We need a bare frame for a 17-inch FPV quadcopter, for builders who fly long range and now bolt their own together. They add their own motors, propellers, electronics and camera. Plan on 400 a year, with parts and labour at no more than about $90 each. The frame with its screws should stay under 1,200 g and, without propellers and aerials, go into a case 680 mm square inside. Each motor pulls 45 N flat out and weighs about 300 g with its propeller. I don't want the motor seat rising more than 8 mm at that thrust. Keep 100 mm clear between neighbouring propeller tips.

It carries two 1.5 kg packs, up to 170 x 50 mm, each with two straps up to 40 mm wide, and must hold them at 3 g. Motors bolt on with four M4 on a 30 mm circle or four M3 on a 19 mm circle, and need room for a 9 mm shaft clip. The flight controller stack is 30.5 mm square, M3. Video gear comes on 20, 25.5 or 30.5 mm squares. The camera is 19 to 20 mm wide, 50 g, with M2 side screws and the builder's own spacers. It tilts up 0 to 45 degrees by hand. We also need an upright SMA antenna socket and places for two 3 mm aerial tubes, 80 mm long. People crash these in wet grass: allow for a 100 N knock on the camera mount and 50 N on the antenna, and let them change a broken arm without opening up the electronics.

We have the usual small-drone workshop: printers, a lathe, CNC mills and routers, and an assembly bench. Outside suppliers do sheet metal, castings, composites, moulding, rubber, finishing and hardware.

## Design

**What the brief fixes**

A 17-inch propeller is 432 mm across. A 100 mm tip gap needs motors at least 532 mm apart, or 752 mm on the diagonal. The main load is 45 N upward at each motor, and the 8 mm limit makes stiffness as important as strength. A 1.5 kg pack at 3 g pulls 1.5 × 9.81 × 3 = 44 N, so I use 45 N. Coordinates run from the frame's centre with the nose at -x. The frame is drawn on its back, so +z is down in flight.

**Decisions**

1. **A fixed square X, 775 mm on the motor diagonal.** The motors stand 548 mm apart, which leaves 116 mm between tips. A 70 mm fuselage bay fits in that lane with 23 mm to the discs on each side. The outline is 605 mm square. Folding arms would pack smaller, but the case doesn't need it, and four hinges would add play, mass and cost.

2. **Solid flat arms, 10 mm thick.** A 16 x 14 mm carbon tube has nearly the same second moment of area with less material, but it needs clamps at the hub, tray and motor. That is twelve joints a frame, which works against the $90 aim. A flat aluminium arm of this shape would add about 365 g a frame (79.5 cm³ × 1.15 g/cm³ × 4) and take it past 1,200 g. I choose carbon-epoxy sheet with 0/90 plies and fibres along the arm.
   - Rise: the motor is 315.5 mm beyond the edge of the plate it bears on. With a 17 mm shank, 45 × 315.5³ / (3 × 55,000 × 1,417) = 6 mm. At 8 mm thick it would be nearly 12 mm.
   - Stress: if the plate gives no support beyond the outer root hole, that section is the worst, with 17.9 mm of net width. 45 × 325.5 / (17.9 × 10² / 6) = 49 MPa, against 600 MPa for the sheet.

3. **Arm roots clamped between two plates.** A 3 mm hub plate lies below the arms and the 4 mm middle plate above them. Each arm has two M4 screws, 30 and 62 mm from the centre; a ninth sits on the front seam. If the inner screw alone resists the lift, it pulls 45 × 315.5 / 42 = 338 N, or 338 / 8.78 = 38.5 MPa in its thread, which is light for M4. The screws run into broaching nuts whose flanges bear on the far face of the middle plate, so thrust doesn't pull on the knurls.

4. **An arm that slides out.** The roots are mitred to meet at the centre. Each is forked round a stack screw's head with 0.15 mm a side. Remove that arm's two root screws and two tray screws, and it draws out between the plates. For a front arm, slacken the seam screw too, as it grips both front roots. The decks and electronics stay together.

5. **Batteries on two side trays.** Packs on the fuselage would give less roll inertia, but side by side they are 100 mm wide on a 70 mm deck, and they would cover the air slots over the flight controller. Each tray ties a front arm to a rear arm and closes a triangle that braces them in plan. Its centre line is 126 mm from the middle. With the whole 45 N at mid-span between the inner screws, the 33 x 4 mm waist sees 45 × 235 / 4 / 88 = 30 MPa. A 3 mm rubber pad stops the pack sliding.

6. **A fuselage of two decks, 35 mm apart.** Eight hexagon standoffs carry a 2 mm top plate. The stack screws stand 26 mm into the bay and leave 9 mm to the top plate. The middle plate has both video seats, with vents, and windows for battery leads.

7. **Camera tilt clamped by hand.** Two 2 mm side plates hold a milled aluminium bracket. It turns on 3.9 mm spigots in 4 mm holes, and two M2 screws in arc slots end the travel at 0 and 45 degrees. At 3 g the camera needs 0.05 × 29.4 × 26.5 = 39 N mm. Clamp friction is estimated at 200 N mm, still to be tested. A servo would add mass and wiring for an angle set before take-off.

8. **Soft ends in TPU.** The nose block grips the side plates and front standoffs and takes up their tolerance. The antenna holder stretches over the tail standoffs and keeps the SMA socket clear of the conducting carbon. An 80 mm aerial tube ends about 11 mm short of the propeller disc.

**Making 400 a year**

- Arms, hub plate, both decks, trays and camera side plates: drilled and routed from carbon sheet. They need no moulds, which serves the price. Plates use 0/45/90 plies. Most edges are broken 0.3 mm, but the nut holes stay sharp for the knurls.
- Camera bracket: milled from 6061-T6 bar, tumbled and anodised black.
- Nose block and antenna holder: moulded. Printing needs no tool, but a 0.2 mm grip wants a repeatable bore. Both have 1 degree of draft and need no slides, which keeps the tools cheap.
- Grip pads: die-cut from self-adhesive EPDM strip.
- Bought: standoffs, screws, locknuts and broaching nuts.

**Wiring**

Battery leads rise through the hub and middle-plate windows. Motor wires are tied along the arms. Boards stand on the builder's grommets because carbon conducts.

**Assembly and service**

1. Press the nine nuts into the middle plate. Fit the stack screws, whose heads will pilot the arms, then the standoffs.
2. Set the first arm on its pilot, add the hub plate and enter that arm's screws. Slide in the other three, the opposite one first, entering each one's screws before the next, then fit the seam screw. Leave all of them half a turn slack.
3. Fit the trays, square the frame and tighten crosswise.
4. Build the camera holder on the bench. Push it and the antenna holder onto their standoffs.
5. Fit the top plate over the side-plate tabs and screw it down, then stick on the pads.

Root and deck screws get medium threadlocker. Top and tilt screws get weak, so they release first.

**Check against the brief**

- Tip gap, 100 mm: met, 116 mm.
- Case, 680 mm square: met, 605 mm.
- Mass, 1,200 g: 1,060 g without landing legs; the total with them is still to be checked.
- Motor seat rise, 8 mm: 6 mm calculated for the arm alone; the assembled hub is to be tested.
- Pack size, 170 x 50 mm, and 40 mm straps: met, with 229 mm between the tray's screw heads, open sides and 42 mm slots.
- Packs at 3 g: the tray has ample strength by calculation, 30 MPa against about 300 MPa for such sheet; straps and joints are to be tested.
- Motor, stack, video, SMA and aerial interfaces: met, with M4 on 30 mm, M3 on 19 mm, a 10 mm hole for the 9 mm shaft clip, a 30.5 mm stack, all three video squares, a 6.4 mm SMA hole and two 3 mm tube sockets.
- Camera: width and 0 to 45 degrees met. The fork is 26 mm inside, so a 20 mm camera needs a 3 mm spacer each side. It leaves 6 mm behind the camera's screws, so the fit of deeper bodies is to be tested.
- 100 N camera knock: at the fork's tips, 100 × 16.5 / (8.6 × 5² / 6) = 46 MPa in the bracket's neck, against a yield of about 275 MPa, but 3,000 N mm overcomes the clamp. The camera can slip to either stop and need resetting. The buyer has yet to say whether that will do; if not, the clamp needs toothed faces. The whole holder is to be tested.
- 50 N antenna knock: to be tested.
- Wet grass: to be tested. The four stack screws are stainless steel, because blackened ones can rust. The bracket is anodised, because bare aluminium can corrode where it touches carbon. So can the other screws, in zinc-plated steel; if they do, they must become stainless.
- Arm change without opening the electronics: met. Four screws release the arm, once the seam screw is slack for a front one, and the motor unbolts from it with its wires still connected.
- $90 at 400 a year: not costed; parts and labour must be priced before release. Flat routed parts, few joints and tools without slides serve it.

Weak spots: the wall outside the M4 motor holes is about 1.8 mm, so the seat must be crash-tested, and widened if it splits. With 0.3 kg at its end, an arm rings near √(7,500 / 0.3) / 2π = 25 Hz, which the flight controller's tuning must allow for. A landing clear of the packs is missed: the model has no landing legs, so the packs touch down first, and a lithium pack dented on a stone can catch fire. Before release the arms need legs that reach below the tallest pack. The buyer has to settle that pack's height; the legs' length, their fixing to the arms and their strength in a hard landing must then be worked out. They add cost and have 140 g to stay within.

design.py (build123d, millimetres) builds the pieces and their assembly, and ends with product, the parts list, where each made piece names the folder of its shop programs. Its other words: bodies: what moves as one, the first standing still; joins: how the copies of a body hold; joints: a tree, each at 0 in the pose drawn; holds_by: the pair that keeps a setting, or hand, or load; stops: copies that meet at the end of a range; order: each copy with the way it comes from, and how far; show: about six seconds of the product at work; carries: the load of its use; yearly: how many are made in a year; spec: the ratings, loads, sizes and flows of such a product; tools: tool points with their payload.

FILE: design.py
"""17-inch dual-battery quadcopter frame. It lies on its back, nose toward -x: in flight, up is -z."""

import math

from build123d import *


# ---- Laminate
# Every flat piece is ordered and cut in carbon sheet, with the 0 degree fibres along its x. At full thrust a motor seat then rises 6 mm.
ARM_SHEET = "3K twill carbon-epoxy sheet, 0/90 plies, 55 GPa and 600 MPa or more"
PLATE_SHEET = "3K twill carbon-epoxy sheet, 0/45/90 plies"
LAMINATE = "phenolic laminate"
ARM_T, HUB_T, MIDDLE_T, TOP_T, TRAY_T, SIDE_T = 10, 3, 4, 2, 4, 2
EDGE_BREAK = 0.3
M2, M3, M4 = 2, 3, 4
M2_CLEAR, M3_CLEAR, M4_CLEAR = 2.2, 3.2, 4.2
SMALL_HOLE = 3

# ---- Bought fasteners
BUTTON_HEADS = {M3: (5.7, 1.65, 2), M4: (7.6, 2.2, 2.5)}  # ISO 7380: across, high, key
CAP_HEADS = {M2: (3.8, 2, 1.5), M3: (5.5, 3, 2.5)}  # ISO 4762: across, high, key
CAP_WASHER_D, CAP_WASHER_T = 6, 0.6  # ISO 10673 M2, large series, captive on its screw
NUT_AF, NUT_H, NUT_COLLAR_H = 5.5, 2.4, 1.6  # ISO 10511 M3: hexagon and nylon collar
LOCKNUT_FLANGE_D, LOCKNUT_FLANGE_T = 8, 0.8
PRESS_NUT_D, PRESS_NUT_H, PRESS_SHANK_H = 8.7, 2, 1.5  # broaching nut for laminate, KF2-M4
PRESS_KNURL_D, PRESS_HOLE, PRESS_TEETH = 6.8, 6.4, 24  # its teeth cut 0.2 into the wall of a hole with a sharp mouth
ROOT_SCREW_L, TRAY_SCREW_L, STACK_SCREW_L = 20, 20, 30
DECK_SCREW_L, TOP_SCREW_L, TILT_SCREW_L = 10, 8, 6

# ---- Moulded TPU, 95 Shore A
DRAFT = 1
GRIP = 0.2  # a socket is so much smaller than what it holds
SQUEEZE = 0.3  # the decks press the nose block together by so much

# ---- Heights
DECK_GAP = 35
TOP_Z = BUTTON_HEADS[M3][1]
DECK_Z = TOP_Z + TOP_T
MIDDLE_Z = DECK_Z + DECK_GAP
ARM_Z = MIDDLE_Z + MIDDLE_T
HUB_Z = ARM_Z + ARM_T

# ---- Arm: x runs out from the frame's centre; corners of an outline are (x, y, radius)
ARM_ANGLES = (45, 135, 225, 315)
MOTOR_DIAGONAL = 775
MOTOR_R = MOTOR_DIAGONAL / 2
MOTOR_M4_CIRCLE, MOTOR_M3_CIRCLE, MOTOR_RELIEF = 30, 19, 10  # motor seat: 4 x M4 on 30 mm, 4 x M3 on 19 mm
ROOT_SCREW_R = (30, 62)
ROOT_W, INNER_W, SHANK_W = 24, 19, 17
MOTOR_PAD_W = 29.5
ROOT_MITRE_L, ROOT_PLAY, ROOT_NOTCH_D = 29, 0.1, 6  # the four mitred roots close into a square
ROOT_FORK_W = CAP_HEADS[M3][0] + 0.3  # the stack screw's head pilots the root
MITRE_END = ROOT_MITRE_L * math.cos(math.radians(45))
ARM_SIDE = [
    (MITRE_END + ROOT_PLAY, MITRE_END, 1), (2 * MITRE_END - ROOT_W / 2, ROOT_W / 2, 5),
    (50, ROOT_W / 2, 100), (82, INNER_W / 2, 100), (130, INNER_W / 2, 100), (150, SHANK_W / 2, 100),
    (MOTOR_R - 38, SHANK_W / 2, 120), (MOTOR_R - 12, MOTOR_PAD_W / 2, 30),
    (MOTOR_R, MOTOR_PAD_W / 2 - 0.8, 60), (MOTOR_R + 13, MOTOR_PAD_W / 2, 15),
]
ARM_POINT = (MOTOR_R + 42.5, 0, 2.5)

# ---- Hub plate
HUB_L, HUB_W = 116, 94
HUB_SIDE_L, EAR_ANGLE, EAR_R = 61, 40, 4.5
CENTRE_HOLE = 5.5
STACK_SQUARE, STACK_ACCESS = 30.5, 6.5  # flight controller seat: 30.5 mm square, M3
SEAM_SCREW_X, SPARE_SINK_D = 24, 7
HUB_FRONT_WINDOW = [(-51, 35, 2.5), (-31, 12, 4)]
HUB_REAR_WINDOW = [(39.5, 21.5, 3), (51.5, 34.5, 2.5)]
HUB_SMALL_HOLES = [(0, 43.5), (0, 29), (14, 29.5), (0, -29), (-14, -29.5), (0, -35.5)]
HUB_TIE_SLOT_X, HUB_TIE_SLOT = 31.5, (4, 1.8)

# ---- Fuselage decks
NOSE_POST, TAIL_POST = (-155, 17), (157, 21.5)
FRONT_POST = (-62, 22)
REAR_POST = (60, 22)
POSTS = [(x, side * y) for x, y in (NOSE_POST, FRONT_POST, REAR_POST, TAIL_POST) for side in (1, -1)]
BAY_W, WAIST_W, NECK_W, TAIL_W = 70, 54, 52, 51
WING_L, WING_W = 102, 114
NOSE_EAR = [(-151, 11.5, 5), (-160.5, 15, 4), (-160.5, 22, 3)]
FRONT_BAY = [(-149, NECK_W / 2, 20), (-132, NECK_W / 2, 10), (-119, BAY_W / 2, 15), (-68.5, BAY_W / 2, 5), (-59.5, WAIST_W / 2, 3)]
WING = [(-WING_L / 2, WAIST_W / 2, 3), (-WING_L / 2, WING_W / 2, 6), (WING_L / 2, WING_W / 2, 6), (WING_L / 2, WAIST_W / 2, 3)]
REAR_BAY = [(57.5, WAIST_W / 2, 3), (66.5, BAY_W / 2, 5)]
TAIL = [(120, BAY_W / 2, 12), (132, TAIL_W / 2, 15), (161, TAIL_W / 2, 3.5), (161, 17, 6), (159.5, 13, 6)]
EDGE_SLOT_W, EDGE_SLOT_R = 4, 0.8
BAY_SLOTS, BAY_SLOT_Y = [(-92.5, 55), (94, 63)], 29.5  # middle, length
WING_SLOT_L, WING_SLOT_Y = 62, 50
SEATS_X = (-103, 106.5)
SEAT_SQUARES = {20: M2_CLEAR, 25.5: M2_CLEAR, 30.5: M3_CLEAR}  # video transmitter seats: 20, 25.5 and 30.5 mm squares
VENT_SLOT_R, VENT_SLOT = 15.5, (20.5, 3)
VENT_TRAPEZOID = [(9.7, 4.6, 0.8), (12.3, 7.2, 0.8)]
VENT_TRIANGLE = [(4.7, 0, 0.8), (7.5, 2.8, 0.8)]
DECK_SMALL_HOLES_X = (-135, -77, -43.5, 77, 135.5)
LEAD_WINDOWS, LEAD_WINDOW_R = [(-35.5, 9), (50, 16)], 1.2  # middle, side
TAIL_SLOT_AT, TAIL_SLOT = (145.5, 10), (12, 2.2)
SLOT_EAR_D = 1.8  # relief at the corners of a square-ended slot

# ---- Top plate: it has the rear strap slots of the middle plate
TOP_NOSE = [(-172, 20, 6), (-158, 22.5, 20), (-149, 22.5, 10)]
TOP_SETBACK = 10
TOP_HUB_BAY = [(-42, WAIST_W / 2, 3), (-34, BAY_W / 2, 5)]
COOLING_SLOT, COOLING_PITCH, COOLING_COUNT = (30, 5), 12, 3  # over the flight controller

# ---- Battery tray: y runs outward from its centre line
TRAY_Y, TRAY_SCREW_SPREAD, TRAY_END_R = 126, 17, 4
TRAY_SCREWS = [(TRAY_Y + y, y) for y in (-TRAY_SCREW_SPREAD / 2, TRAY_SCREW_SPREAD / 2)]
TRAY_W, TRAY_WAIST_W = 44, 33
TRAY_END_W = TRAY_SCREW_SPREAD + 2 * TRAY_END_R
TRAY_SIDE = [(17, TRAY_WAIST_W / 2, 8), (25, TRAY_W / 2, 8), (73, TRAY_W / 2, 15), (93, TRAY_END_W / 2, 20)]
STRAP_SLOT, STRAP_PITCH = (42, 5), (94, 33.5)
PAD_L, PAD_W, PAD_X, PAD_R = 161, 26, -4.5, 0.5
PAD_T = 3

# ---- Standoff: a bought hexagon spacer, M3 at both ends
STANDOFF_AF, STANDOFF_TAP_L = 5.5, 8
SLEEVE_AF, SLEEVE_MOUTH_AF, SLEEVE_GRIP_L = STANDOFF_AF - GRIP, 6.1, 8  # nose block and antenna holder stretch over it

# ---- Camera bracket: x and z from the tilt axis
TILT_X, TILT_H = -173, 19  # H from the top plate
TILT_RANGE, CLAMP_R = 45, 7
CAMERA_W = 20  # between the side plates: the bracket's hub, or in its place a micro camera, 19 to 20 mm, M2 side screws
BRACKET_T = 7
BRACKET_NECK_W = 15
FORK_W, PRONG_T = 30, 2  # 26 inside: a micro camera sits in it on spacers, which the builder fits
FORK_BACK_X, FORK_WEB_T, FORK_HOLE_X = -18, 2.5, -26.5
NECK_STEP_X, NECK_STEP_H = -8.5, 2
NECK_SLOT_X, NECK_SLOT, NECK_HOLE_PITCH, NECK_HOLE_D = -13.5, (6.4, 3.2), 7, 1.6
TILT_THREAD, TILT_CORE, TILT_TAP_L, TILT_DRILL_L = M2, 1.6, 5, 7
PIVOT_HOLE = 4
SPIGOT_D, SPIGOT_H = PIVOT_HOLE - 0.1, SIDE_T - 0.3  # a pilot and pivot in each side plate, short enough for the screw to clamp

# ---- Nose block: z from the top plate
NOSE_FRONT_X, NOSE_STEP_X, NOSE_STEP_H, NOSE_EDGE_R = -180, -161.5, 1, 1.5
NOSE_BACK_X, NOSE_ROOF_T = -145, 3
NOSE_PLAN = [(NOSE_FRONT_X, 20.5, 7), (-158, 22.5, 20), (NOSE_BACK_X, 22.5, 3)]
NOSE_ROOF_Z = DECK_GAP - NOSE_ROOF_T
NOSE_CHEEK_Y, NOSE_CHEEK_H = CAMERA_W / 2 + SIDE_T - GRIP, 4  # the cheeks end short of the tilt screws, for the key
NOSE_POCKET_AT, NOSE_POCKET = (5, 16.3), (14, 4.4, 1)  # from the tilt axis
NOSE_LIP_X, NOSE_LIP, NOSE_LIP_H = 11, (22, 1.8), 2.5  # clear of the bracket at full tilt
NOSE_SLEEVE, NOSE_SLEEVE_R = (11, 2 * (NOSE_POST[1] - NOSE_CHEEK_Y)), 4

# ---- Camera side plate: x and y from the tilt axis, a tab in each deck
SIDE_FRONT, SIDE_BACK, SIDE_KNEE, SIDE_RAKE = -4.5, 48, -1, 6.5
SIDE_NIP = 0.1  # it stands so much taller than the standoffs, so that the top screws clamp it between the decks
ROOF_TAB_L, TAB_L, TAB_RELIEF_R, TAB_LEAD = 4, 8, 1.2, 0.5
TOP_TAB_X, MIDDLE_TAB_X, MIDDLE_TAB_H, TAB_POCKET_DEPTH = 11, 38, 2.2, 2.5
TAB_PLAY = 0.2  # the tabs slip in at any thickness of the sheet, so the top plate and the camera holder come off by hand
TAB_SLOT = (TAB_L + TAB_PLAY, SIDE_T + TAB_PLAY)
SIDE_Y = (CAMERA_W + SIDE_T) / 2

# ---- Antenna holder: x from the tail standoffs, z from the top plate
ANTENNA_W, ANTENNA_BASE_T, ANTENNA_SLEEVE_D, ANTENNA_SLEEVE_H = 53, 4.5, 9.8, 16
SOCKET_X, SOCKET_T, SOCKET_L, SOCKET_ANGLE = 9, 6, 12, 45  # two receiver aerials rise in a V, square to each other
SOCKET_D, SOCKET_DEPTH, SOCKET_SLIT = 3 - GRIP, 10.5, 2  # for 3 mm aerial tubes, which stop on a shoulder; the lead drops in through the slit
SMA_X, SMA_HOLE, SMA_HEX, SMA_PANEL_T = 11, 6.4, 8, 2.5  # SMA bulkhead socket, upright in flight: 1/4-36 thread, 8 mm hexagon
ANTENNA_PLAN = [(-5, ANTENNA_W / 2, 5), (SOCKET_X + SOCKET_T / 2, ANTENNA_W / 2, 0), (SOCKET_X + SOCKET_T / 2, 10, 4), (18, 6, 4)]

ON_FLOOR = (Align.CENTER, Align.CENTER, Align.MIN)
HANGING = (Align.CENTER, Align.CENTER, Align.MAX)


def polar(radius, angle):
    return radius * math.cos(math.radians(angle)), radius * math.sin(math.radians(angle))


def square(side):
    return [(i * side / 2, j * side / 2) for i in (-1, 1) for j in (-1, 1)]


def both_sides(corners):
    """Corners on the +y side, followed by their mirror images."""
    return [*corners, *((x, -y, r) for x, y, r in reversed(corners) if y)]


def both_ends(corners):
    """Corners on the +x side, followed by their mirror images."""
    return [*corners, *((-x, y, r) for x, y, r in reversed(corners))]


def rounded(corners):
    """A face through the corners (x, y, radius)."""
    with BuildSketch() as sketch:
        with BuildLine():
            Polyline([(x, y) for x, y, _ in corners], close=True)
        make_face()
        for x, y, radius in corners:
            if radius:
                fillet(sketch.vertices().sort_by_distance((x, y, 0))[0], radius)
    return sketch.sketch


def edge_slots(slots, y):
    """Strap slots along both edges of a deck, their ends cut at 45 degrees."""
    faces = []
    for x, length in slots:
        for side in (1, -1):
            half = [(length / 2, side * (y - EDGE_SLOT_W / 2), EDGE_SLOT_R), (length / 2 - EDGE_SLOT_W, side * (y + EDGE_SLOT_W / 2), 2)]
            faces.append(rounded([(x + u, v, r) for u, v, r in both_ends(half)]))
    return faces


def eared_slot(length, width):
    """A square-ended slot along x, with the cutter's relief at each corner."""
    with BuildSketch() as slot:
        Rectangle(length, width)
        with GridLocations(length - SLOT_EAR_D, width, 2, 2):
            Circle(SLOT_EAR_D / 2)
    return slot.sketch


def sleeve_bore(z0, z1):
    """The hexagonal bore that grips a standoff: a tight waist, and a tapered lead-in from each end."""
    waist = [(z0 + z1 + side * SLEEVE_GRIP_L) / 2 for side in (-1, 1)]
    with BuildPart() as bore:
        for z, across in zip((z0, *waist, z1), (SLEEVE_MOUTH_AF, SLEEVE_AF, SLEEVE_AF, SLEEVE_MOUTH_AF)):
            with BuildSketch(Plane.XY.offset(z)):
                RegularPolygon(across / 2, 6, major_radius=False)
        loft(ruled=True)
    return bore.part


def socket_mouth(side):
    """The mouth of an aerial's socket in the antenna holder; its z points out along the aerial."""
    out, down = polar(1, SOCKET_ANGLE)
    at = (SOCKET_X, side * (ANTENNA_W - ANTENNA_BASE_T * down / out) / 2, ANTENNA_BASE_T / 2)
    return Plane(at, x_dir=(side, 0, 0), z_dir=(0, side * out, -down))


STACK_HOLES = square(STACK_SQUARE)
HUB_SCREWS = [polar(r, a) for r in ROOT_SCREW_R for a in ARM_ANGLES] + [(-SEAM_SCREW_X, 0)]
ARM_TRAY_HOLES = [(math.hypot(x, x), 0) for x, _ in TRAY_SCREWS]
TRAY_HOLES = [(end * x, y) for x, y in TRAY_SCREWS for end in (1, -1)]
TRAY_FIXINGS = [polar(r, a) for r, _ in ARM_TRAY_HOLES for a in ARM_ANGLES]


def make_arm():
    # The root is forked round the stack screw's head: with its own four screws out, the arm slides in and out of the hub
    stack_r = math.hypot(*STACK_HOLES[0])
    fork = [(stack_r, ROOT_FORK_W / 2, 0), (ROOT_FORK_W / 2 + ROOT_PLAY, ROOT_FORK_W / 2, 1)]
    outline = rounded(both_sides([*fork, *ARM_SIDE, ARM_POINT]))
    with BuildPart() as arm:
        extrude(outline, ARM_T, dir=(0, 0, 1))
        with Locations(polar(SEAM_SCREW_X, 45), polar(SEAM_SCREW_X, -45)):
            Hole(ROOT_NOTCH_D / 2)
        with Locations((stack_r, 0)):
            Hole(ROOT_FORK_W / 2)
        with Locations([(r, 0) for r in ROOT_SCREW_R]):
            Hole(M4_CLEAR / 2)
        with Locations(ARM_TRAY_HOLES):
            Hole(M3_CLEAR / 2)
        with Locations((MOTOR_R, 0)):
            Hole(MOTOR_RELIEF / 2)
            with PolarLocations(MOTOR_M4_CIRCLE / 2, 4, 45):
                Hole(M4_CLEAR / 2)
            with PolarLocations(MOTOR_M3_CIRCLE / 2, 4, 45):
                Hole(M3_CLEAR / 2)
        chamfer(arm.faces().filter_by(Axis.Z).edges(), EDGE_BREAK)
    return arm.part


def make_hub_plate():
    ear_y = HUB_W / 2 + (HUB_L - HUB_SIDE_L) / 2 * math.tan(math.radians(EAR_ANGLE))
    side = [(HUB_SIDE_L / 2, HUB_W / 2, 3), (HUB_L / 2, ear_y, EAR_R)]
    outline = rounded(both_ends(both_sides(side)))
    windows = [rounded(both_sides(corners)) for corners in (HUB_FRONT_WINDOW, HUB_REAR_WINDOW)]
    with BuildPart() as plate:
        extrude(outline, HUB_T, dir=(0, 0, 1))
        for window in windows:
            extrude(window, HUB_T, dir=(0, 0, 1), mode=Mode.SUBTRACT)
        Hole(CENTRE_HOLE / 2)
        with Locations(STACK_HOLES):
            Hole(STACK_ACCESS / 2)
        with Locations(HUB_SCREWS):
            Hole(M4_CLEAR / 2)
        with Locations(HUB_SMALL_HOLES):
            Hole(SMALL_HOLE / 2)
        chamfer(plate.faces().filter_by(Axis.Z).edges(), EDGE_BREAK)
        with Locations((SEAM_SCREW_X, 0, HUB_T)):
            CounterSinkHole(M4_CLEAR / 2, SPARE_SINK_D / 2, counter_sink_angle=90)
        with BuildSketch():
            with Locations((HUB_TIE_SLOT_X, 0)):
                SlotOverall(*HUB_TIE_SLOT, rotation=90)
        extrude(amount=HUB_T, mode=Mode.SUBTRACT)
    return plate.part


def make_middle_plate():
    outline = rounded(both_sides(NOSE_EAR + FRONT_BAY + WING + REAR_BAY + TAIL))
    slots = edge_slots(BAY_SLOTS, BAY_SLOT_Y) + edge_slots([(0, WING_SLOT_L)], WING_SLOT_Y)
    vents = [rounded(both_sides(corners)) for corners in (VENT_TRAPEZOID, VENT_TRIANGLE)]
    tab_slot, tail_slot = eared_slot(*TAB_SLOT), eared_slot(*TAIL_SLOT)
    with BuildPart() as plate:
        extrude(outline, MIDDLE_T, dir=(0, 0, 1))
        for slot in slots:
            extrude(slot, MIDDLE_T, dir=(0, 0, 1), mode=Mode.SUBTRACT)
        with BuildSketch():
            for x, side in LEAD_WINDOWS:
                with Locations((x, 0)):
                    RectangleRounded(side, side, LEAD_WINDOW_R)
        extrude(amount=MIDDLE_T, mode=Mode.SUBTRACT)
        Hole(CENTRE_HOLE / 2)
        with Locations(POSTS + STACK_HOLES):
            Hole(M3_CLEAR / 2)
        with Locations([(x, 0) for x in DECK_SMALL_HOLES_X]):
            Hole(SMALL_HOLE / 2)
        # Pockets for the tabs of the camera side plates
        with BuildSketch():
            with Locations((TILT_X + MIDDLE_TAB_X, 0)), GridLocations(0, 2 * SIDE_Y, 1, 2):
                add(tab_slot)
        extrude(amount=TAB_POCKET_DEPTH, mode=Mode.SUBTRACT)
        faces = plate.faces().filter_by(Axis.Z).sort_by(Axis.Z)
        chamfer(faces[0].edges() + faces[-1].edges(), EDGE_BREAK)
        with Locations(HUB_SCREWS):
            Hole(PRESS_HOLE / 2)
        with BuildSketch():
            with Locations([(x, 0) for x in SEATS_X]):
                for side, hole in SEAT_SQUARES.items():
                    with GridLocations(side, side, 2, 2):
                        Circle(hole / 2)
                with PolarLocations(VENT_SLOT_R, 4):
                    SlotOverall(*VENT_SLOT, rotation=90)
                with PolarLocations(0, 4):
                    add(vents)
            with Locations((TAIL_SLOT_AT[0], 0)), GridLocations(0, 2 * TAIL_SLOT_AT[1], 1, 2):
                add(tail_slot)
        extrude(amount=MIDDLE_T, mode=Mode.SUBTRACT)
    return plate.part


def make_top_plate():
    # It follows the middle plate, set back at the front, and runs on over the nose block
    front_bay = [(x + TOP_SETBACK, y, r) for x, y, r in FRONT_BAY]
    outline = rounded(both_sides(TOP_NOSE + front_bay + TOP_HUB_BAY + TAIL))
    slots, tab_slot = edge_slots(BAY_SLOTS[1:], BAY_SLOT_Y), eared_slot(*TAB_SLOT)
    with BuildPart() as plate:
        extrude(outline, TOP_T, dir=(0, 0, 1))
        for slot in slots:
            extrude(slot, TOP_T, dir=(0, 0, 1), mode=Mode.SUBTRACT)
        with BuildSketch():
            with GridLocations(COOLING_PITCH, 0, COOLING_COUNT, 1):
                SlotOverall(*COOLING_SLOT, rotation=90)
            with Locations((TILT_X + TOP_TAB_X, 0)), GridLocations(0, 2 * SIDE_Y, 1, 2):
                add(tab_slot)
        extrude(amount=TOP_T, mode=Mode.SUBTRACT)
        with Locations(POSTS):
            Hole(M3_CLEAR / 2)
        chamfer(plate.faces().filter_by(Axis.Z).edges(), EDGE_BREAK)
    return plate.part


def make_battery_tray():
    end_x = TRAY_Y + TRAY_END_R / math.cos(math.radians(45))
    end = [(end_x + y, y, TRAY_END_R) for y in (TRAY_END_W / 2, -TRAY_END_W / 2)]
    outline = rounded(both_ends([*TRAY_SIDE, *end, *((x, -y, r) for x, y, r in reversed(TRAY_SIDE))]))
    with BuildPart() as tray:
        extrude(outline, TRAY_T, dir=(0, 0, 1))
        with BuildSketch():
            with GridLocations(*STRAP_PITCH, 2, 2):
                SlotOverall(*STRAP_SLOT)
        extrude(amount=TRAY_T, mode=Mode.SUBTRACT)
        with Locations(TRAY_HOLES):
            Hole(M3_CLEAR / 2)
        chamfer(tray.faces().filter_by(Axis.Z).edges(), EDGE_BREAK)
    return tray.part


def make_grip_pad():
    with BuildPart() as pad:
        with BuildSketch():
            RectangleRounded(PAD_L, PAD_W, PAD_R)
        extrude(amount=PAD_T)
    return pad.part


def make_camera_side_plate():
    foot, deck = -TILT_H - SIDE_NIP / 2, DECK_GAP - TILT_H + SIDE_NIP / 2
    under_roof, roof_tab_x = NOSE_ROOF_Z + SQUEEZE - TILT_H, SIDE_FRONT + ROOF_TAB_L
    step_x, top_tip, middle_tip = NOSE_BACK_X - TILT_X + TAB_LEAD, -TILT_H - TOP_T, deck + MIDDLE_TAB_H
    (top_0, top_1), (middle_0, middle_1) = ((x - TAB_L / 2, x + TAB_L / 2) for x in (TOP_TAB_X, MIDDLE_TAB_X))
    outline = rounded([
        (SIDE_FRONT, SIDE_KNEE, 5), (SIDE_FRONT + SIDE_RAKE, foot, 2),
        (top_0, foot, 0), (top_0, top_tip, TAB_LEAD), (top_1, top_tip, TAB_LEAD), (top_1, foot, 0),
        (SIDE_BACK, foot, 1), (SIDE_BACK, deck, 1),
        (middle_1, deck, 0), (middle_1, middle_tip, TAB_LEAD), (middle_0, middle_tip, TAB_LEAD), (middle_0, deck, 0),
        (step_x, deck, 0.5), (step_x, under_roof, TAB_RELIEF_R),
        (roof_tab_x, under_roof, 0), (roof_tab_x, deck + NOSE_STEP_H, TAB_LEAD), (SIDE_FRONT, deck + NOSE_STEP_H, TAB_LEAD),
    ])
    with BuildPart() as plate:
        extrude(outline, SIDE_T, dir=(0, 0, 1))
        with Locations((TOP_TAB_X, foot), (MIDDLE_TAB_X, deck)), GridLocations(TAB_L + 2 * TAB_RELIEF_R, 0, 2, 1):
            Hole(TAB_RELIEF_R)
        with Locations((roof_tab_x + TAB_RELIEF_R, under_roof)):
            Hole(TAB_RELIEF_R)
        Hole(PIVOT_HOLE / 2)
        chamfer(plate.faces().filter_by(Axis.Z).edges(), EDGE_BREAK)
        with BuildSketch():
            with BuildLine(mode=Mode.PRIVATE):
                sweep_of_clamp = CenterArc((0, 0), CLAMP_R, 0, TILT_RANGE)
            SlotArc(sweep_of_clamp, M2_CLEAR)
        extrude(amount=SIDE_T, mode=Mode.SUBTRACT)
    return plate.part


def bracket_plan(hub_w=CAMERA_W):
    """The camera bracket seen along z: clamp hub, neck and fork."""
    end_r = BRACKET_T / 2
    tip_x, web_x = FORK_HOLE_X - end_r, FORK_BACK_X - FORK_WEB_T
    return rounded(both_sides([
        (CLAMP_R + end_r, hub_w / 2, 0), (-end_r, hub_w / 2, 0), (-end_r, BRACKET_NECK_W / 2, 1.8),
        (FORK_BACK_X, BRACKET_NECK_W / 2, 2), (FORK_BACK_X, FORK_W / 2, 2), (tip_x, FORK_W / 2, 0),
        (tip_x, FORK_W / 2 - PRONG_T, 0), (web_x, FORK_W / 2 - PRONG_T, 2.5),
    ]))


def make_camera_bracket():
    plan = bracket_plan()
    end_r = BRACKET_T / 2
    with BuildPart() as bracket:
        extrude(plan, end_r, both=True)
        with BuildSketch(Plane.XZ):
            with Locations((FORK_HOLE_X, 0)):
                Rectangle(BRACKET_T, 2 * BRACKET_T, align=(Align.MAX, Align.CENTER))
                Circle(end_r, mode=Mode.SUBTRACT)
                Circle(M2_CLEAR / 2)
        extrude(amount=FORK_W, both=True, mode=Mode.SUBTRACT)
        with Locations((FORK_BACK_X, 0, end_r)):
            Box(NECK_STEP_X - FORK_BACK_X, FORK_W, NECK_STEP_H, align=(Align.MIN, Align.CENTER, Align.MAX), mode=Mode.SUBTRACT)
        with BuildSketch():
            with Locations((NECK_SLOT_X, 0)):
                SlotOverall(*NECK_SLOT, rotation=90)
                with GridLocations(NECK_HOLE_PITCH, 0, 2, 1):
                    Circle(NECK_HOLE_D / 2)
        extrude(amount=BRACKET_T, both=True, mode=Mode.SUBTRACT)
        with BuildSketch(Plane.XZ):
            Circle(SPIGOT_D / 2)
        extrude(amount=CAMERA_W / 2 + SPIGOT_H, both=True)
        chamfer(bracket.edges().filter_by(GeomType.CIRCLE).filter_by(lambda edge: abs(edge.radius - SPIGOT_D / 2) < 0.01 and abs(edge.center().Y) > CAMERA_W / 2 + 1), EDGE_BREAK)
        for cheek in (Plane.XZ.offset(CAMERA_W / 2), Plane.XZ.reverse().offset(CAMERA_W / 2)):
            for x, rise in ((0, SPIGOT_H), (CLAMP_R, 0)):
                with Locations(cheek), Locations((x, 0, rise)):
                    Hole(TILT_THREAD / 2, TILT_TAP_L + rise)
                    Hole(TILT_CORE / 2, TILT_DRILL_L + rise)
    return bracket.part


def make_nose_block():
    plan = rounded(both_sides([(x - TILT_X, -y, r) for x, y, r in NOSE_PLAN]))
    bore, roof = sleeve_bore(-SQUEEZE, DECK_GAP), Plane.XY.offset(NOSE_ROOF_Z)
    post_x, reach = NOSE_POST[0] - TILT_X, 2 * (NOSE_BACK_X - NOSE_FRONT_X)
    posts = [(post_x, side * NOSE_POST[1]) for side in (1, -1)]
    with BuildPart() as block:
        # The roof steps down under the middle plate, which squeezes it onto the edges of the side plates
        with BuildSketch(roof):
            add(plan)
        extrude(amount=NOSE_ROOF_T + NOSE_STEP_H, taper=DRAFT)
        fillet(block.faces().sort_by(Axis.Z)[-1].edges(), NOSE_EDGE_R)
        with Locations((NOSE_STEP_X - TILT_X, 0, DECK_GAP)):
            Box(reach, reach, NOSE_ROOF_T, align=(Align.MIN, Align.CENTER, Align.MIN), mode=Mode.SUBTRACT)
        # Each side plate is gripped between a lip inside and a cheek and sleeve outside
        with BuildSketch(roof):
            with Locations((NOSE_LIP_X, 0)), GridLocations(0, CAMERA_W + 2 * GRIP - NOSE_LIP[1], 1, 2):
                SlotOverall(*NOSE_LIP)
        extrude(amount=-NOSE_LIP_H, taper=DRAFT)
        with BuildSketch(roof):
            add(plan)
            Rectangle(reach, 2 * NOSE_CHEEK_Y, mode=Mode.SUBTRACT)
            with Locations((post_x, 0)):
                Rectangle(reach, reach, align=(Align.MIN, Align.CENTER), mode=Mode.SUBTRACT)
        extrude(amount=-NOSE_CHEEK_H, taper=DRAFT)
        with BuildSketch(roof):
            with Locations(posts):
                RectangleRounded(*NOSE_SLEEVE, NOSE_SLEEVE_R)
        extrude(amount=-NOSE_ROOF_Z - SQUEEZE, taper=DRAFT)
        with BuildSketch(roof.offset(-NOSE_CHEEK_H)):
            with Locations((NOSE_POCKET_AT[0], 0)), GridLocations(0, 2 * NOSE_POCKET_AT[1], 1, 2):
                RectangleRounded(*NOSE_POCKET)
        extrude(amount=NOSE_CHEEK_H, taper=DRAFT, mode=Mode.SUBTRACT)
        with Locations(posts):
            add(bore, mode=Mode.SUBTRACT)
        # Tapered slots wedge the front tabs of the side plates
        with BuildSketch(roof):
            with Locations((SIDE_FRONT + ROOF_TAB_L / 2, 0)), GridLocations(0, 2 * SIDE_Y, 1, 2):
                Rectangle(ROOF_TAB_L - GRIP, SIDE_T - 2 * GRIP)
        extrude(amount=NOSE_ROOF_T + NOSE_STEP_H, taper=DRAFT, mode=Mode.SUBTRACT)
    return block.part


def make_antenna_holder():
    plan, bore = rounded(both_sides(ANTENNA_PLAN)), sleeve_bore(0, ANTENNA_SLEEVE_H)
    deck, mouths = Plane.XY.offset(ANTENNA_BASE_T), [socket_mouth(side) for side in (1, -1)]
    posts = [(0, side * TAIL_POST[1]) for side in (1, -1)]
    mouth_w = ANTENNA_BASE_T / math.cos(math.radians(SOCKET_ANGLE))
    rib_l = polar(SOCKET_L, SOCKET_ANGLE)[0] + polar(mouth_w, SOCKET_ANGLE)[1]
    with BuildPart() as holder:
        # A rib for each aerial, trimmed to the slope of its socket
        with BuildSketch(deck):
            with Locations((SOCKET_X, 0)), GridLocations(0, ANTENNA_W - rib_l, 1, 2):
                Rectangle(SOCKET_T, rib_l)
        extrude(amount=SOCKET_L, taper=DRAFT)
        with BuildSketch(*mouths):
            with Locations((0, -mouth_w / 2)):
                Rectangle(2 * SOCKET_T, 2 * SOCKET_L, align=(Align.CENTER, Align.MIN))
        extrude(amount=-SOCKET_L, mode=Mode.INTERSECT)
        with BuildSketch(deck):
            add(plan)
        extrude(amount=-ANTENNA_BASE_T, taper=DRAFT)
        with Locations(mouths):
            Box(SOCKET_T + 1, 2 * mouth_w, mouth_w, align=ON_FLOOR, mode=Mode.SUBTRACT)
            CounterSinkHole(SOCKET_D / 2, SOCKET_D / 2 + 0.5, SOCKET_DEPTH, 90)
            Hole(SOCKET_SLIT / 2, SOCKET_L)
            Box(SOCKET_SLIT, mouth_w, SOCKET_L, align=(Align.CENTER, Align.MAX, Align.MAX), mode=Mode.SUBTRACT)
        # The sleeves leave half of each standoff bare, for a spanner
        with BuildSketch(deck):
            with Locations(posts):
                Circle(ANTENNA_SLEEVE_D / 2)
        extrude(amount=ANTENNA_SLEEVE_H - ANTENNA_BASE_T, taper=DRAFT)
        with Locations(posts):
            add(bore, mode=Mode.SUBTRACT)
        with Locations((SMA_X, 0, ANTENNA_BASE_T)):
            Hole(SMA_HOLE / 2)
        with BuildSketch(deck):
            with Locations((SMA_X, 0)):
                RegularPolygon(SMA_HEX / 2, 6, major_radius=False, rotation=30)
        extrude(amount=SMA_PANEL_T - ANTENNA_BASE_T, mode=Mode.SUBTRACT)
    return holder.part


def make_standoff():
    with BuildPart() as standoff:
        Cylinder(STANDOFF_AF / math.sqrt(3), DECK_GAP, align=ON_FLOOR)
        chamfer(standoff.edges().filter_by(GeomType.CIRCLE), 0.5)
        with BuildSketch():
            RegularPolygon(STANDOFF_AF / 2, 6, major_radius=False)
        extrude(amount=DECK_GAP, mode=Mode.INTERSECT)
        with Locations(Plane.XY.offset(DECK_GAP), Plane.XY.reverse()):
            CounterSinkHole(M3 / 2, M3 / 2 + 0.2, STANDOFF_TAP_L, 90)
    return standoff.part


def make_button_screw(d, length):
    across, high, key = BUTTON_HEADS[d]
    with BuildPart() as screw:
        with BuildSketch(Plane.XZ):
            with BuildLine():
                Polyline((0.2 * across + 0.1, high), (0, high), (0, -length), (0.38 * d, -length), (d / 2, 0.12 * d - length), (d / 2, 0), (across / 2, 0), (across / 2, 0.15 * high))
                RadiusArc((across / 2, 0.15 * high), (0.2 * across + 0.1, high), -0.6 * across)
            make_face()
        revolve(axis=Axis.Z)
        with BuildSketch(Plane.XY.offset(high)):
            RegularPolygon(key / 2, 6, major_radius=False)
        extrude(amount=-0.6 * high, mode=Mode.SUBTRACT)
    return screw.part


def make_cap_screw(d, length, washer=0):
    across, high, key = CAP_HEADS[d]
    with BuildPart() as screw:
        if washer:
            Cylinder(CAP_WASHER_D / 2, washer, align=ON_FLOOR)
        with Locations((0, 0, washer)):
            Cylinder(across / 2, high, align=ON_FLOOR)
            Cylinder(d / 2, length, align=HANGING)
        chamfer(screw.faces().sort_by(Axis.Z)[0].edges() + screw.faces().sort_by(Axis.Z)[-1].edges(), 0.1 * d)
        with BuildSketch(Plane.XY.offset(washer + high)):
            RegularPolygon(key / 2, 6, major_radius=False)
        extrude(amount=-high / 2, mode=Mode.SUBTRACT)
    return screw.part


def make_locknut(flange=0):
    with BuildPart() as nut:
        with BuildSketch():
            RegularPolygon(NUT_AF / 2, 6, major_radius=False)
        extrude(amount=flange + NUT_H)
        with Locations((0, 0, flange + NUT_H)):
            Cone(0.47 * NUT_AF, 0.4 * NUT_AF, NUT_COLLAR_H, align=ON_FLOOR)
        if flange:
            Cylinder(LOCKNUT_FLANGE_D / 2, flange, align=ON_FLOOR)
        Hole(M3 / 2)
    return nut.part


def make_press_nut():
    with BuildPart() as nut:
        Cylinder(PRESS_NUT_D / 2, PRESS_NUT_H, align=ON_FLOOR)
        with BuildSketch():
            Polygon(*[polar((PRESS_HOLE - 0.1 if k % 2 else PRESS_KNURL_D) / 2, 180 * k / PRESS_TEETH) for k in range(2 * PRESS_TEETH)], align=None)
        extrude(amount=EDGE_BREAK - PRESS_SHANK_H)
        Cylinder(PRESS_HOLE / 2 - 0.1, PRESS_SHANK_H, align=HANGING)
        Hole(M4 / 2)
    return nut.part


def upright(points, z):
    return [Location((x, y, z)) for x, y in points]


def inverted(points, z):
    return [Location((x, y, z), (180, 0, 0)) for x, y in points]


def beside_bracket(y):
    """Pivot and clamp screw on each side, pointing inward."""
    return [Location((TILT_X + x, side * y, DECK_Z + TILT_H), (-90 * side, 0, 0)) for side in (1, -1) for x in (0, CLAMP_R)]


def copies(name, count):
    return [f"{name}-{k + 1}" for k in range(count)]


def root_screws(arm):
    return [f"Root screw-{arm + k * len(ARM_ANGLES)}" for k in range(len(ROOT_SCREW_R))]


if __name__ == "__main__":
    arm, tray, pad, standoff, side_plate = make_arm(), make_battery_tray(), make_grip_pad(), make_standoff(), make_camera_side_plate()
    root_screw, tray_screw = make_button_screw(M4, ROOT_SCREW_L), make_button_screw(M3, TRAY_SCREW_L)
    deck_screw, top_screw = make_button_screw(M3, DECK_SCREW_L), make_button_screw(M3, TOP_SCREW_L)
    stack_screw, tilt_screw = make_cap_screw(M3, STACK_SCREW_L), make_cap_screw(M2, TILT_SCREW_L, CAP_WASHER_T)
    press_nut, locknut, stack_nut = make_press_nut(), make_locknut(LOCKNUT_FLANGE_T), make_locknut()
    assembly = Compound(children=[
        Location((0, 0, MIDDLE_Z)) * make_middle_plate(),  # Middle plate-1
        Location((0, 0, HUB_Z)) * make_hub_plate(),  # Hub plate-1
        Location((0, 0, DECK_Z), (180, 0, 0)) * make_top_plate(),  # Top plate-1
        *[Location((0, 0, ARM_Z), angle) * arm for angle in ARM_ANGLES],  # Arm
        *[Location((0, side * TRAY_Y, HUB_Z), 90 - 90 * side) * tray for side in (1, -1)],  # Battery tray
        *[Location((PAD_X, side * TRAY_Y, HUB_Z + TRAY_T)) * pad for side in (1, -1)],  # Grip pad
        *[place * standoff for place in upright(POSTS, DECK_Z)],  # Standoff
        Location((TILT_X, 0, DECK_Z)) * make_nose_block(),  # Nose block-1
        *[Location((TILT_X, side * SIDE_Y + SIDE_T / 2, DECK_Z + TILT_H), (90, 0, 0)) * side_plate for side in (1, -1)],  # Camera side plate
        Location((TILT_X, 0, DECK_Z + TILT_H)) * make_camera_bracket(),  # Camera bracket-1
        Location((TAIL_POST[0], 0, DECK_Z)) * make_antenna_holder(),  # Antenna holder-1
        *[place * root_screw for place in upright(HUB_SCREWS, HUB_Z + HUB_T)],  # Root screw
        *[place * press_nut for place in inverted(HUB_SCREWS, MIDDLE_Z)],  # Press nut
        *[place * tray_screw for place in upright(TRAY_FIXINGS, HUB_Z + TRAY_T)],  # Tray screw
        *[place * locknut for place in inverted(TRAY_FIXINGS, ARM_Z)],  # Locknut
        *[place * deck_screw for place in upright(POSTS, ARM_Z)],  # Deck screw
        *[place * top_screw for place in inverted(POSTS, TOP_Z)],  # Top screw
        *[place * stack_screw for place in upright(STACK_HOLES, ARM_Z)],  # Stack screw
        *[place * stack_nut for place in inverted(STACK_HOLES, MIDDLE_Z)],  # Stack nut
        *[place * tilt_screw for place in beside_bracket(CAMERA_W / 2 + SIDE_T)],  # Tilt screw
    ])

CARBON = "#8da2a8 plastic"  # bare twill weave
UP, DOWN = [0, 0, 1], [0, 0, -1]

product = {
    "name": "17-inch dual-battery FPV quadcopter frame",
    "yearly": 400,
    "pieces": {
        "Arm": {"folder": "arm", "stock": ARM_SHEET, "material": LAMINATE, "finish": CARBON},
        "Hub plate": {"folder": "hub_plate", "stock": PLATE_SHEET, "material": LAMINATE, "finish": CARBON},
        "Middle plate": {"folder": "middle_plate", "stock": PLATE_SHEET, "material": LAMINATE, "finish": CARBON},
        "Top plate": {"folder": "top_plate", "stock": PLATE_SHEET, "material": LAMINATE, "finish": CARBON},
        "Battery tray": {"folder": "battery_tray", "stock": PLATE_SHEET, "material": LAMINATE, "finish": CARBON},
        "Camera side plate": {"folder": "camera_side_plate", "stock": PLATE_SHEET, "material": LAMINATE, "finish": CARBON},
        "Grip pad": {"folder": "grip_pad", "material": "rubber EPDM", "finish": "#566f77 rubber"},
        "Camera bracket": {"folder": "camera_bracket", "material": "aluminium 6061-T6", "finish": "black anodised aluminium"},
        "Nose block": {"folder": "nose_block", "material": "TPU", "finish": "black plastic"},
        "Antenna holder": {"folder": "antenna_holder", "material": "TPU", "finish": "black plastic"},
        "Standoff": {"bought": f"hexagon spacer M3x{DECK_GAP}, female at both ends, {STANDOFF_AF} across flats", "material": "aluminium 6061-T6", "finish": "black anodised aluminium",
                     "threads": [{"male": False, "d": M3, "pitch": 0.5, "from": [0, 0, z], "to": [0, 0, abs(z - STANDOFF_TAP_L)]} for z in (0, DECK_GAP)]},
        "Root screw": {"bought": f"ISO7380 M4x{ROOT_SCREW_L}", "finish": "zinc steel"},
        "Press nut": {"bought": f"knurled broaching nut KF2-M4 for a {PRESS_HOLE} mm hole in laminate", "material": "steel", "finish": "zinc steel",
                      "threads": [{"male": False, "d": M4, "pitch": 0.7, "from": [0, 0, PRESS_NUT_H], "to": [0, 0, -PRESS_SHANK_H]}]},
        "Tray screw": {"bought": f"ISO7380 M3x{TRAY_SCREW_L}", "finish": "zinc steel"},
        "Locknut": {"bought": "flange locknut M3 with nylon insert", "material": "steel", "finish": "zinc steel",
                    "threads": [{"male": False, "d": M3, "pitch": 0.5, "from": [0, 0, 0], "to": [0, 0, LOCKNUT_FLANGE_T + NUT_H]}]},
        "Deck screw": {"bought": f"ISO7380 M3x{DECK_SCREW_L}", "finish": "zinc steel"},
        "Top screw": {"bought": f"ISO7380 M3x{TOP_SCREW_L}", "finish": "zinc steel"},
        "Stack screw": {"bought": f"fully threaded stainless steel socket cap screw M3x{STACK_SCREW_L}", "material": "stainless steel", "finish": "stainless steel",
                        "threads": [{"male": True, "d": M3, "pitch": 0.5, "from": [0, 0, 0], "to": [0, 0, -STACK_SCREW_L]}]},
        "Stack nut": {"bought": "ISO10511 M3"},
        "Tilt screw": {"bought": f"socket cap screw M2x{TILT_SCREW_L} with captive washer", "material": "steel", "finish": "zinc steel",
                       "threads": [{"male": True, "d": M2, "pitch": 0.4, "from": [0, 0, 0], "to": [0, 0, CAP_WASHER_T - TILT_SCREW_L]}]},
    },
    "bodies": {"frame": ["Middle plate-1"], "camera": ["Camera bracket-1", *copies("Tilt screw", 4)]},
    "joins": [
        *[[nut, "Middle plate-1", "press"] for nut in copies("Press nut", len(HUB_SCREWS))],
        *[[plate, "Nose block-1", "press"] for plate in copies("Camera side plate", 2)],
        *[["Nose block-1", post, "press"] for post in copies("Standoff", len(POSTS))[:2]],
        *[["Antenna holder-1", post, "press"] for post in copies("Standoff", len(POSTS))[-2:]],
        *[[f"Grip pad-{k}", f"Battery tray-{k}", "glue"] for k in (1, 2)],  # the pad's own adhesive backing
    ],  # root and deck screws are also set in medium threadlocker, top and tilt screws in weak, so that they let go first
    # The frame is sold bare: motors, propellers, boards, camera and their cables are the builder's, so it has no drives.
    # The four tilt screws squeeze both side plates onto the bracket; they are slackened to set it and tightened again
    "joints": [{
        "name": "camera tilt", "type": "hinge", "on": "frame", "moves": "camera", "at": [TILT_X, 0, DECK_Z + TILT_H],
        "axis": [0, -1, 0], "range": [0, TILT_RANGE], "holds_by": ["Camera side plate-1", "Camera bracket-1"],
    }],
    "stops": [{"joint": "camera tilt", "at": angle, "between": ["Tilt screw-2", "Camera side plate-1"]} for angle in (0, TILT_RANGE)],
    "tools": [{"on": "Camera bracket-1", "at": [TILT_X + FORK_HOLE_X, 0, DECK_Z + TILT_H], "payload_kg": 0.05}],
    "order": [
        {"put": ["Middle plate-1"]},
        {"put": copies("Press nut", len(HUB_SCREWS)), "from": DOWN, "travel": 10},
        {"put": copies("Stack screw", 4), "from": UP, "travel": 40},
        {"put": copies("Stack nut", 4), "from": DOWN, "travel": 35},
        {"put": copies("Standoff", len(POSTS)), "from": DOWN, "travel": 40},
        {"put": copies("Deck screw", len(POSTS)), "from": UP, "travel": 20},
        {"put": ["Arm-1"], "from": UP, "travel": 20},
        {"put": ["Hub plate-1"], "from": UP, "travel": 20},
        {"put": root_screws(1), "from": UP, "travel": 30},
        # Each further arm slides in between the plates, which keep it from tipping, up to its pilot; the mitres clock it.
        # The root screws stay half a turn slack until the trays are on and the frame is squared.
        *[step for k in (3, 2, 4) for step in (
            {"put": [f"Arm-{k}"], "from": [*polar(1, ARM_ANGLES[k - 1]), 0], "travel": 90},
            {"put": root_screws(k), "from": UP, "travel": 30},
        )],
        {"put": copies("Root screw", len(HUB_SCREWS))[-1:], "from": UP, "travel": 30},
        {"put": copies("Battery tray", 2), "from": UP, "travel": 20},
        {"put": copies("Tray screw", len(TRAY_FIXINGS)), "from": UP, "travel": 30},
        {"put": copies("Locknut", len(TRAY_FIXINGS)), "from": DOWN, "travel": 15},
        # Each side plate goes onto its spigot, and is clocked by the clamp screw at the end of its arc
        {"group": "camera holder", "steps": [
            {"put": ["Camera bracket-1"]},
            {"put": ["Camera side plate-1"], "from": [0, 1, 0], "travel": 10},
            {"put": ["Tilt screw-1", "Tilt screw-2"], "from": [0, 1, 0], "travel": 20},
            {"put": ["Camera side plate-2"], "from": [0, -1, 0], "travel": 10},
            {"put": ["Tilt screw-3", "Tilt screw-4"], "from": [0, -1, 0], "travel": 20},
            {"put": ["Nose block-1"], "from": UP, "travel": 40},
        ]},
        {"put": ["@camera holder"], "from": DOWN, "travel": 45},
        {"put": ["Antenna holder-1"], "from": DOWN, "travel": 45},
        {"put": ["Top plate-1"], "from": DOWN, "travel": 20},
        {"put": copies("Top screw", len(POSTS)), "from": DOWN, "travel": 15},
        {"put": copies("Grip pad", 2), "from": UP, "travel": 15},
    ],
    "show": [
        {"move": {"camera tilt": TILT_RANGE}, "seconds": 2},
        {"move": {"camera tilt": 15}, "seconds": 1.5},
        {"move": {"camera tilt": 30}, "seconds": 1},
        {"move": {"camera tilt": 0}, "seconds": 1.5},
    ],
    "carries": [{"on": copies("Grip pad", 2), "newtons": 30}],
    "spec": {
        "size": [605, 605, None],
        "grams": 1060,
        "mates": [["Middle plate-1", f"holes {STACK_SQUARE}"], *[[name, f"PCD {MOTOR_M4_CIRCLE}"] for name in copies("Arm", 4)]],
        "loads": [
            # Full thrust on each motor seat
            *[{"on": name, "newtons": 45, "way": DOWN, "at": [*polar(MOTOR_R, angle), ARM_Z]} for name, angle in zip(copies("Arm", 4), ARM_ANGLES)],
            # A pack at 3 g, hanging in its straps
            *[{"on": f"Battery tray-{k}", "newtons": 45, "way": UP, "at": [0, side * TRAY_Y, HUB_Z]} for k, side in ((1, 1), (2, -1))],
            # Knocks on the camera fork and the antenna
            {"on": "Camera bracket-1", "newtons": 100, "way": UP, "at": [TILT_X + FORK_BACK_X, 0, DECK_Z + TILT_H]},
            {"on": "Antenna holder-1", "newtons": 50, "way": [-1, 0, 0], "at": [TAIL_POST[0] + SMA_X - SMA_HOLE / 2, 0, DECK_Z + SMA_PANEL_T / 2]},
        ],
    },
}
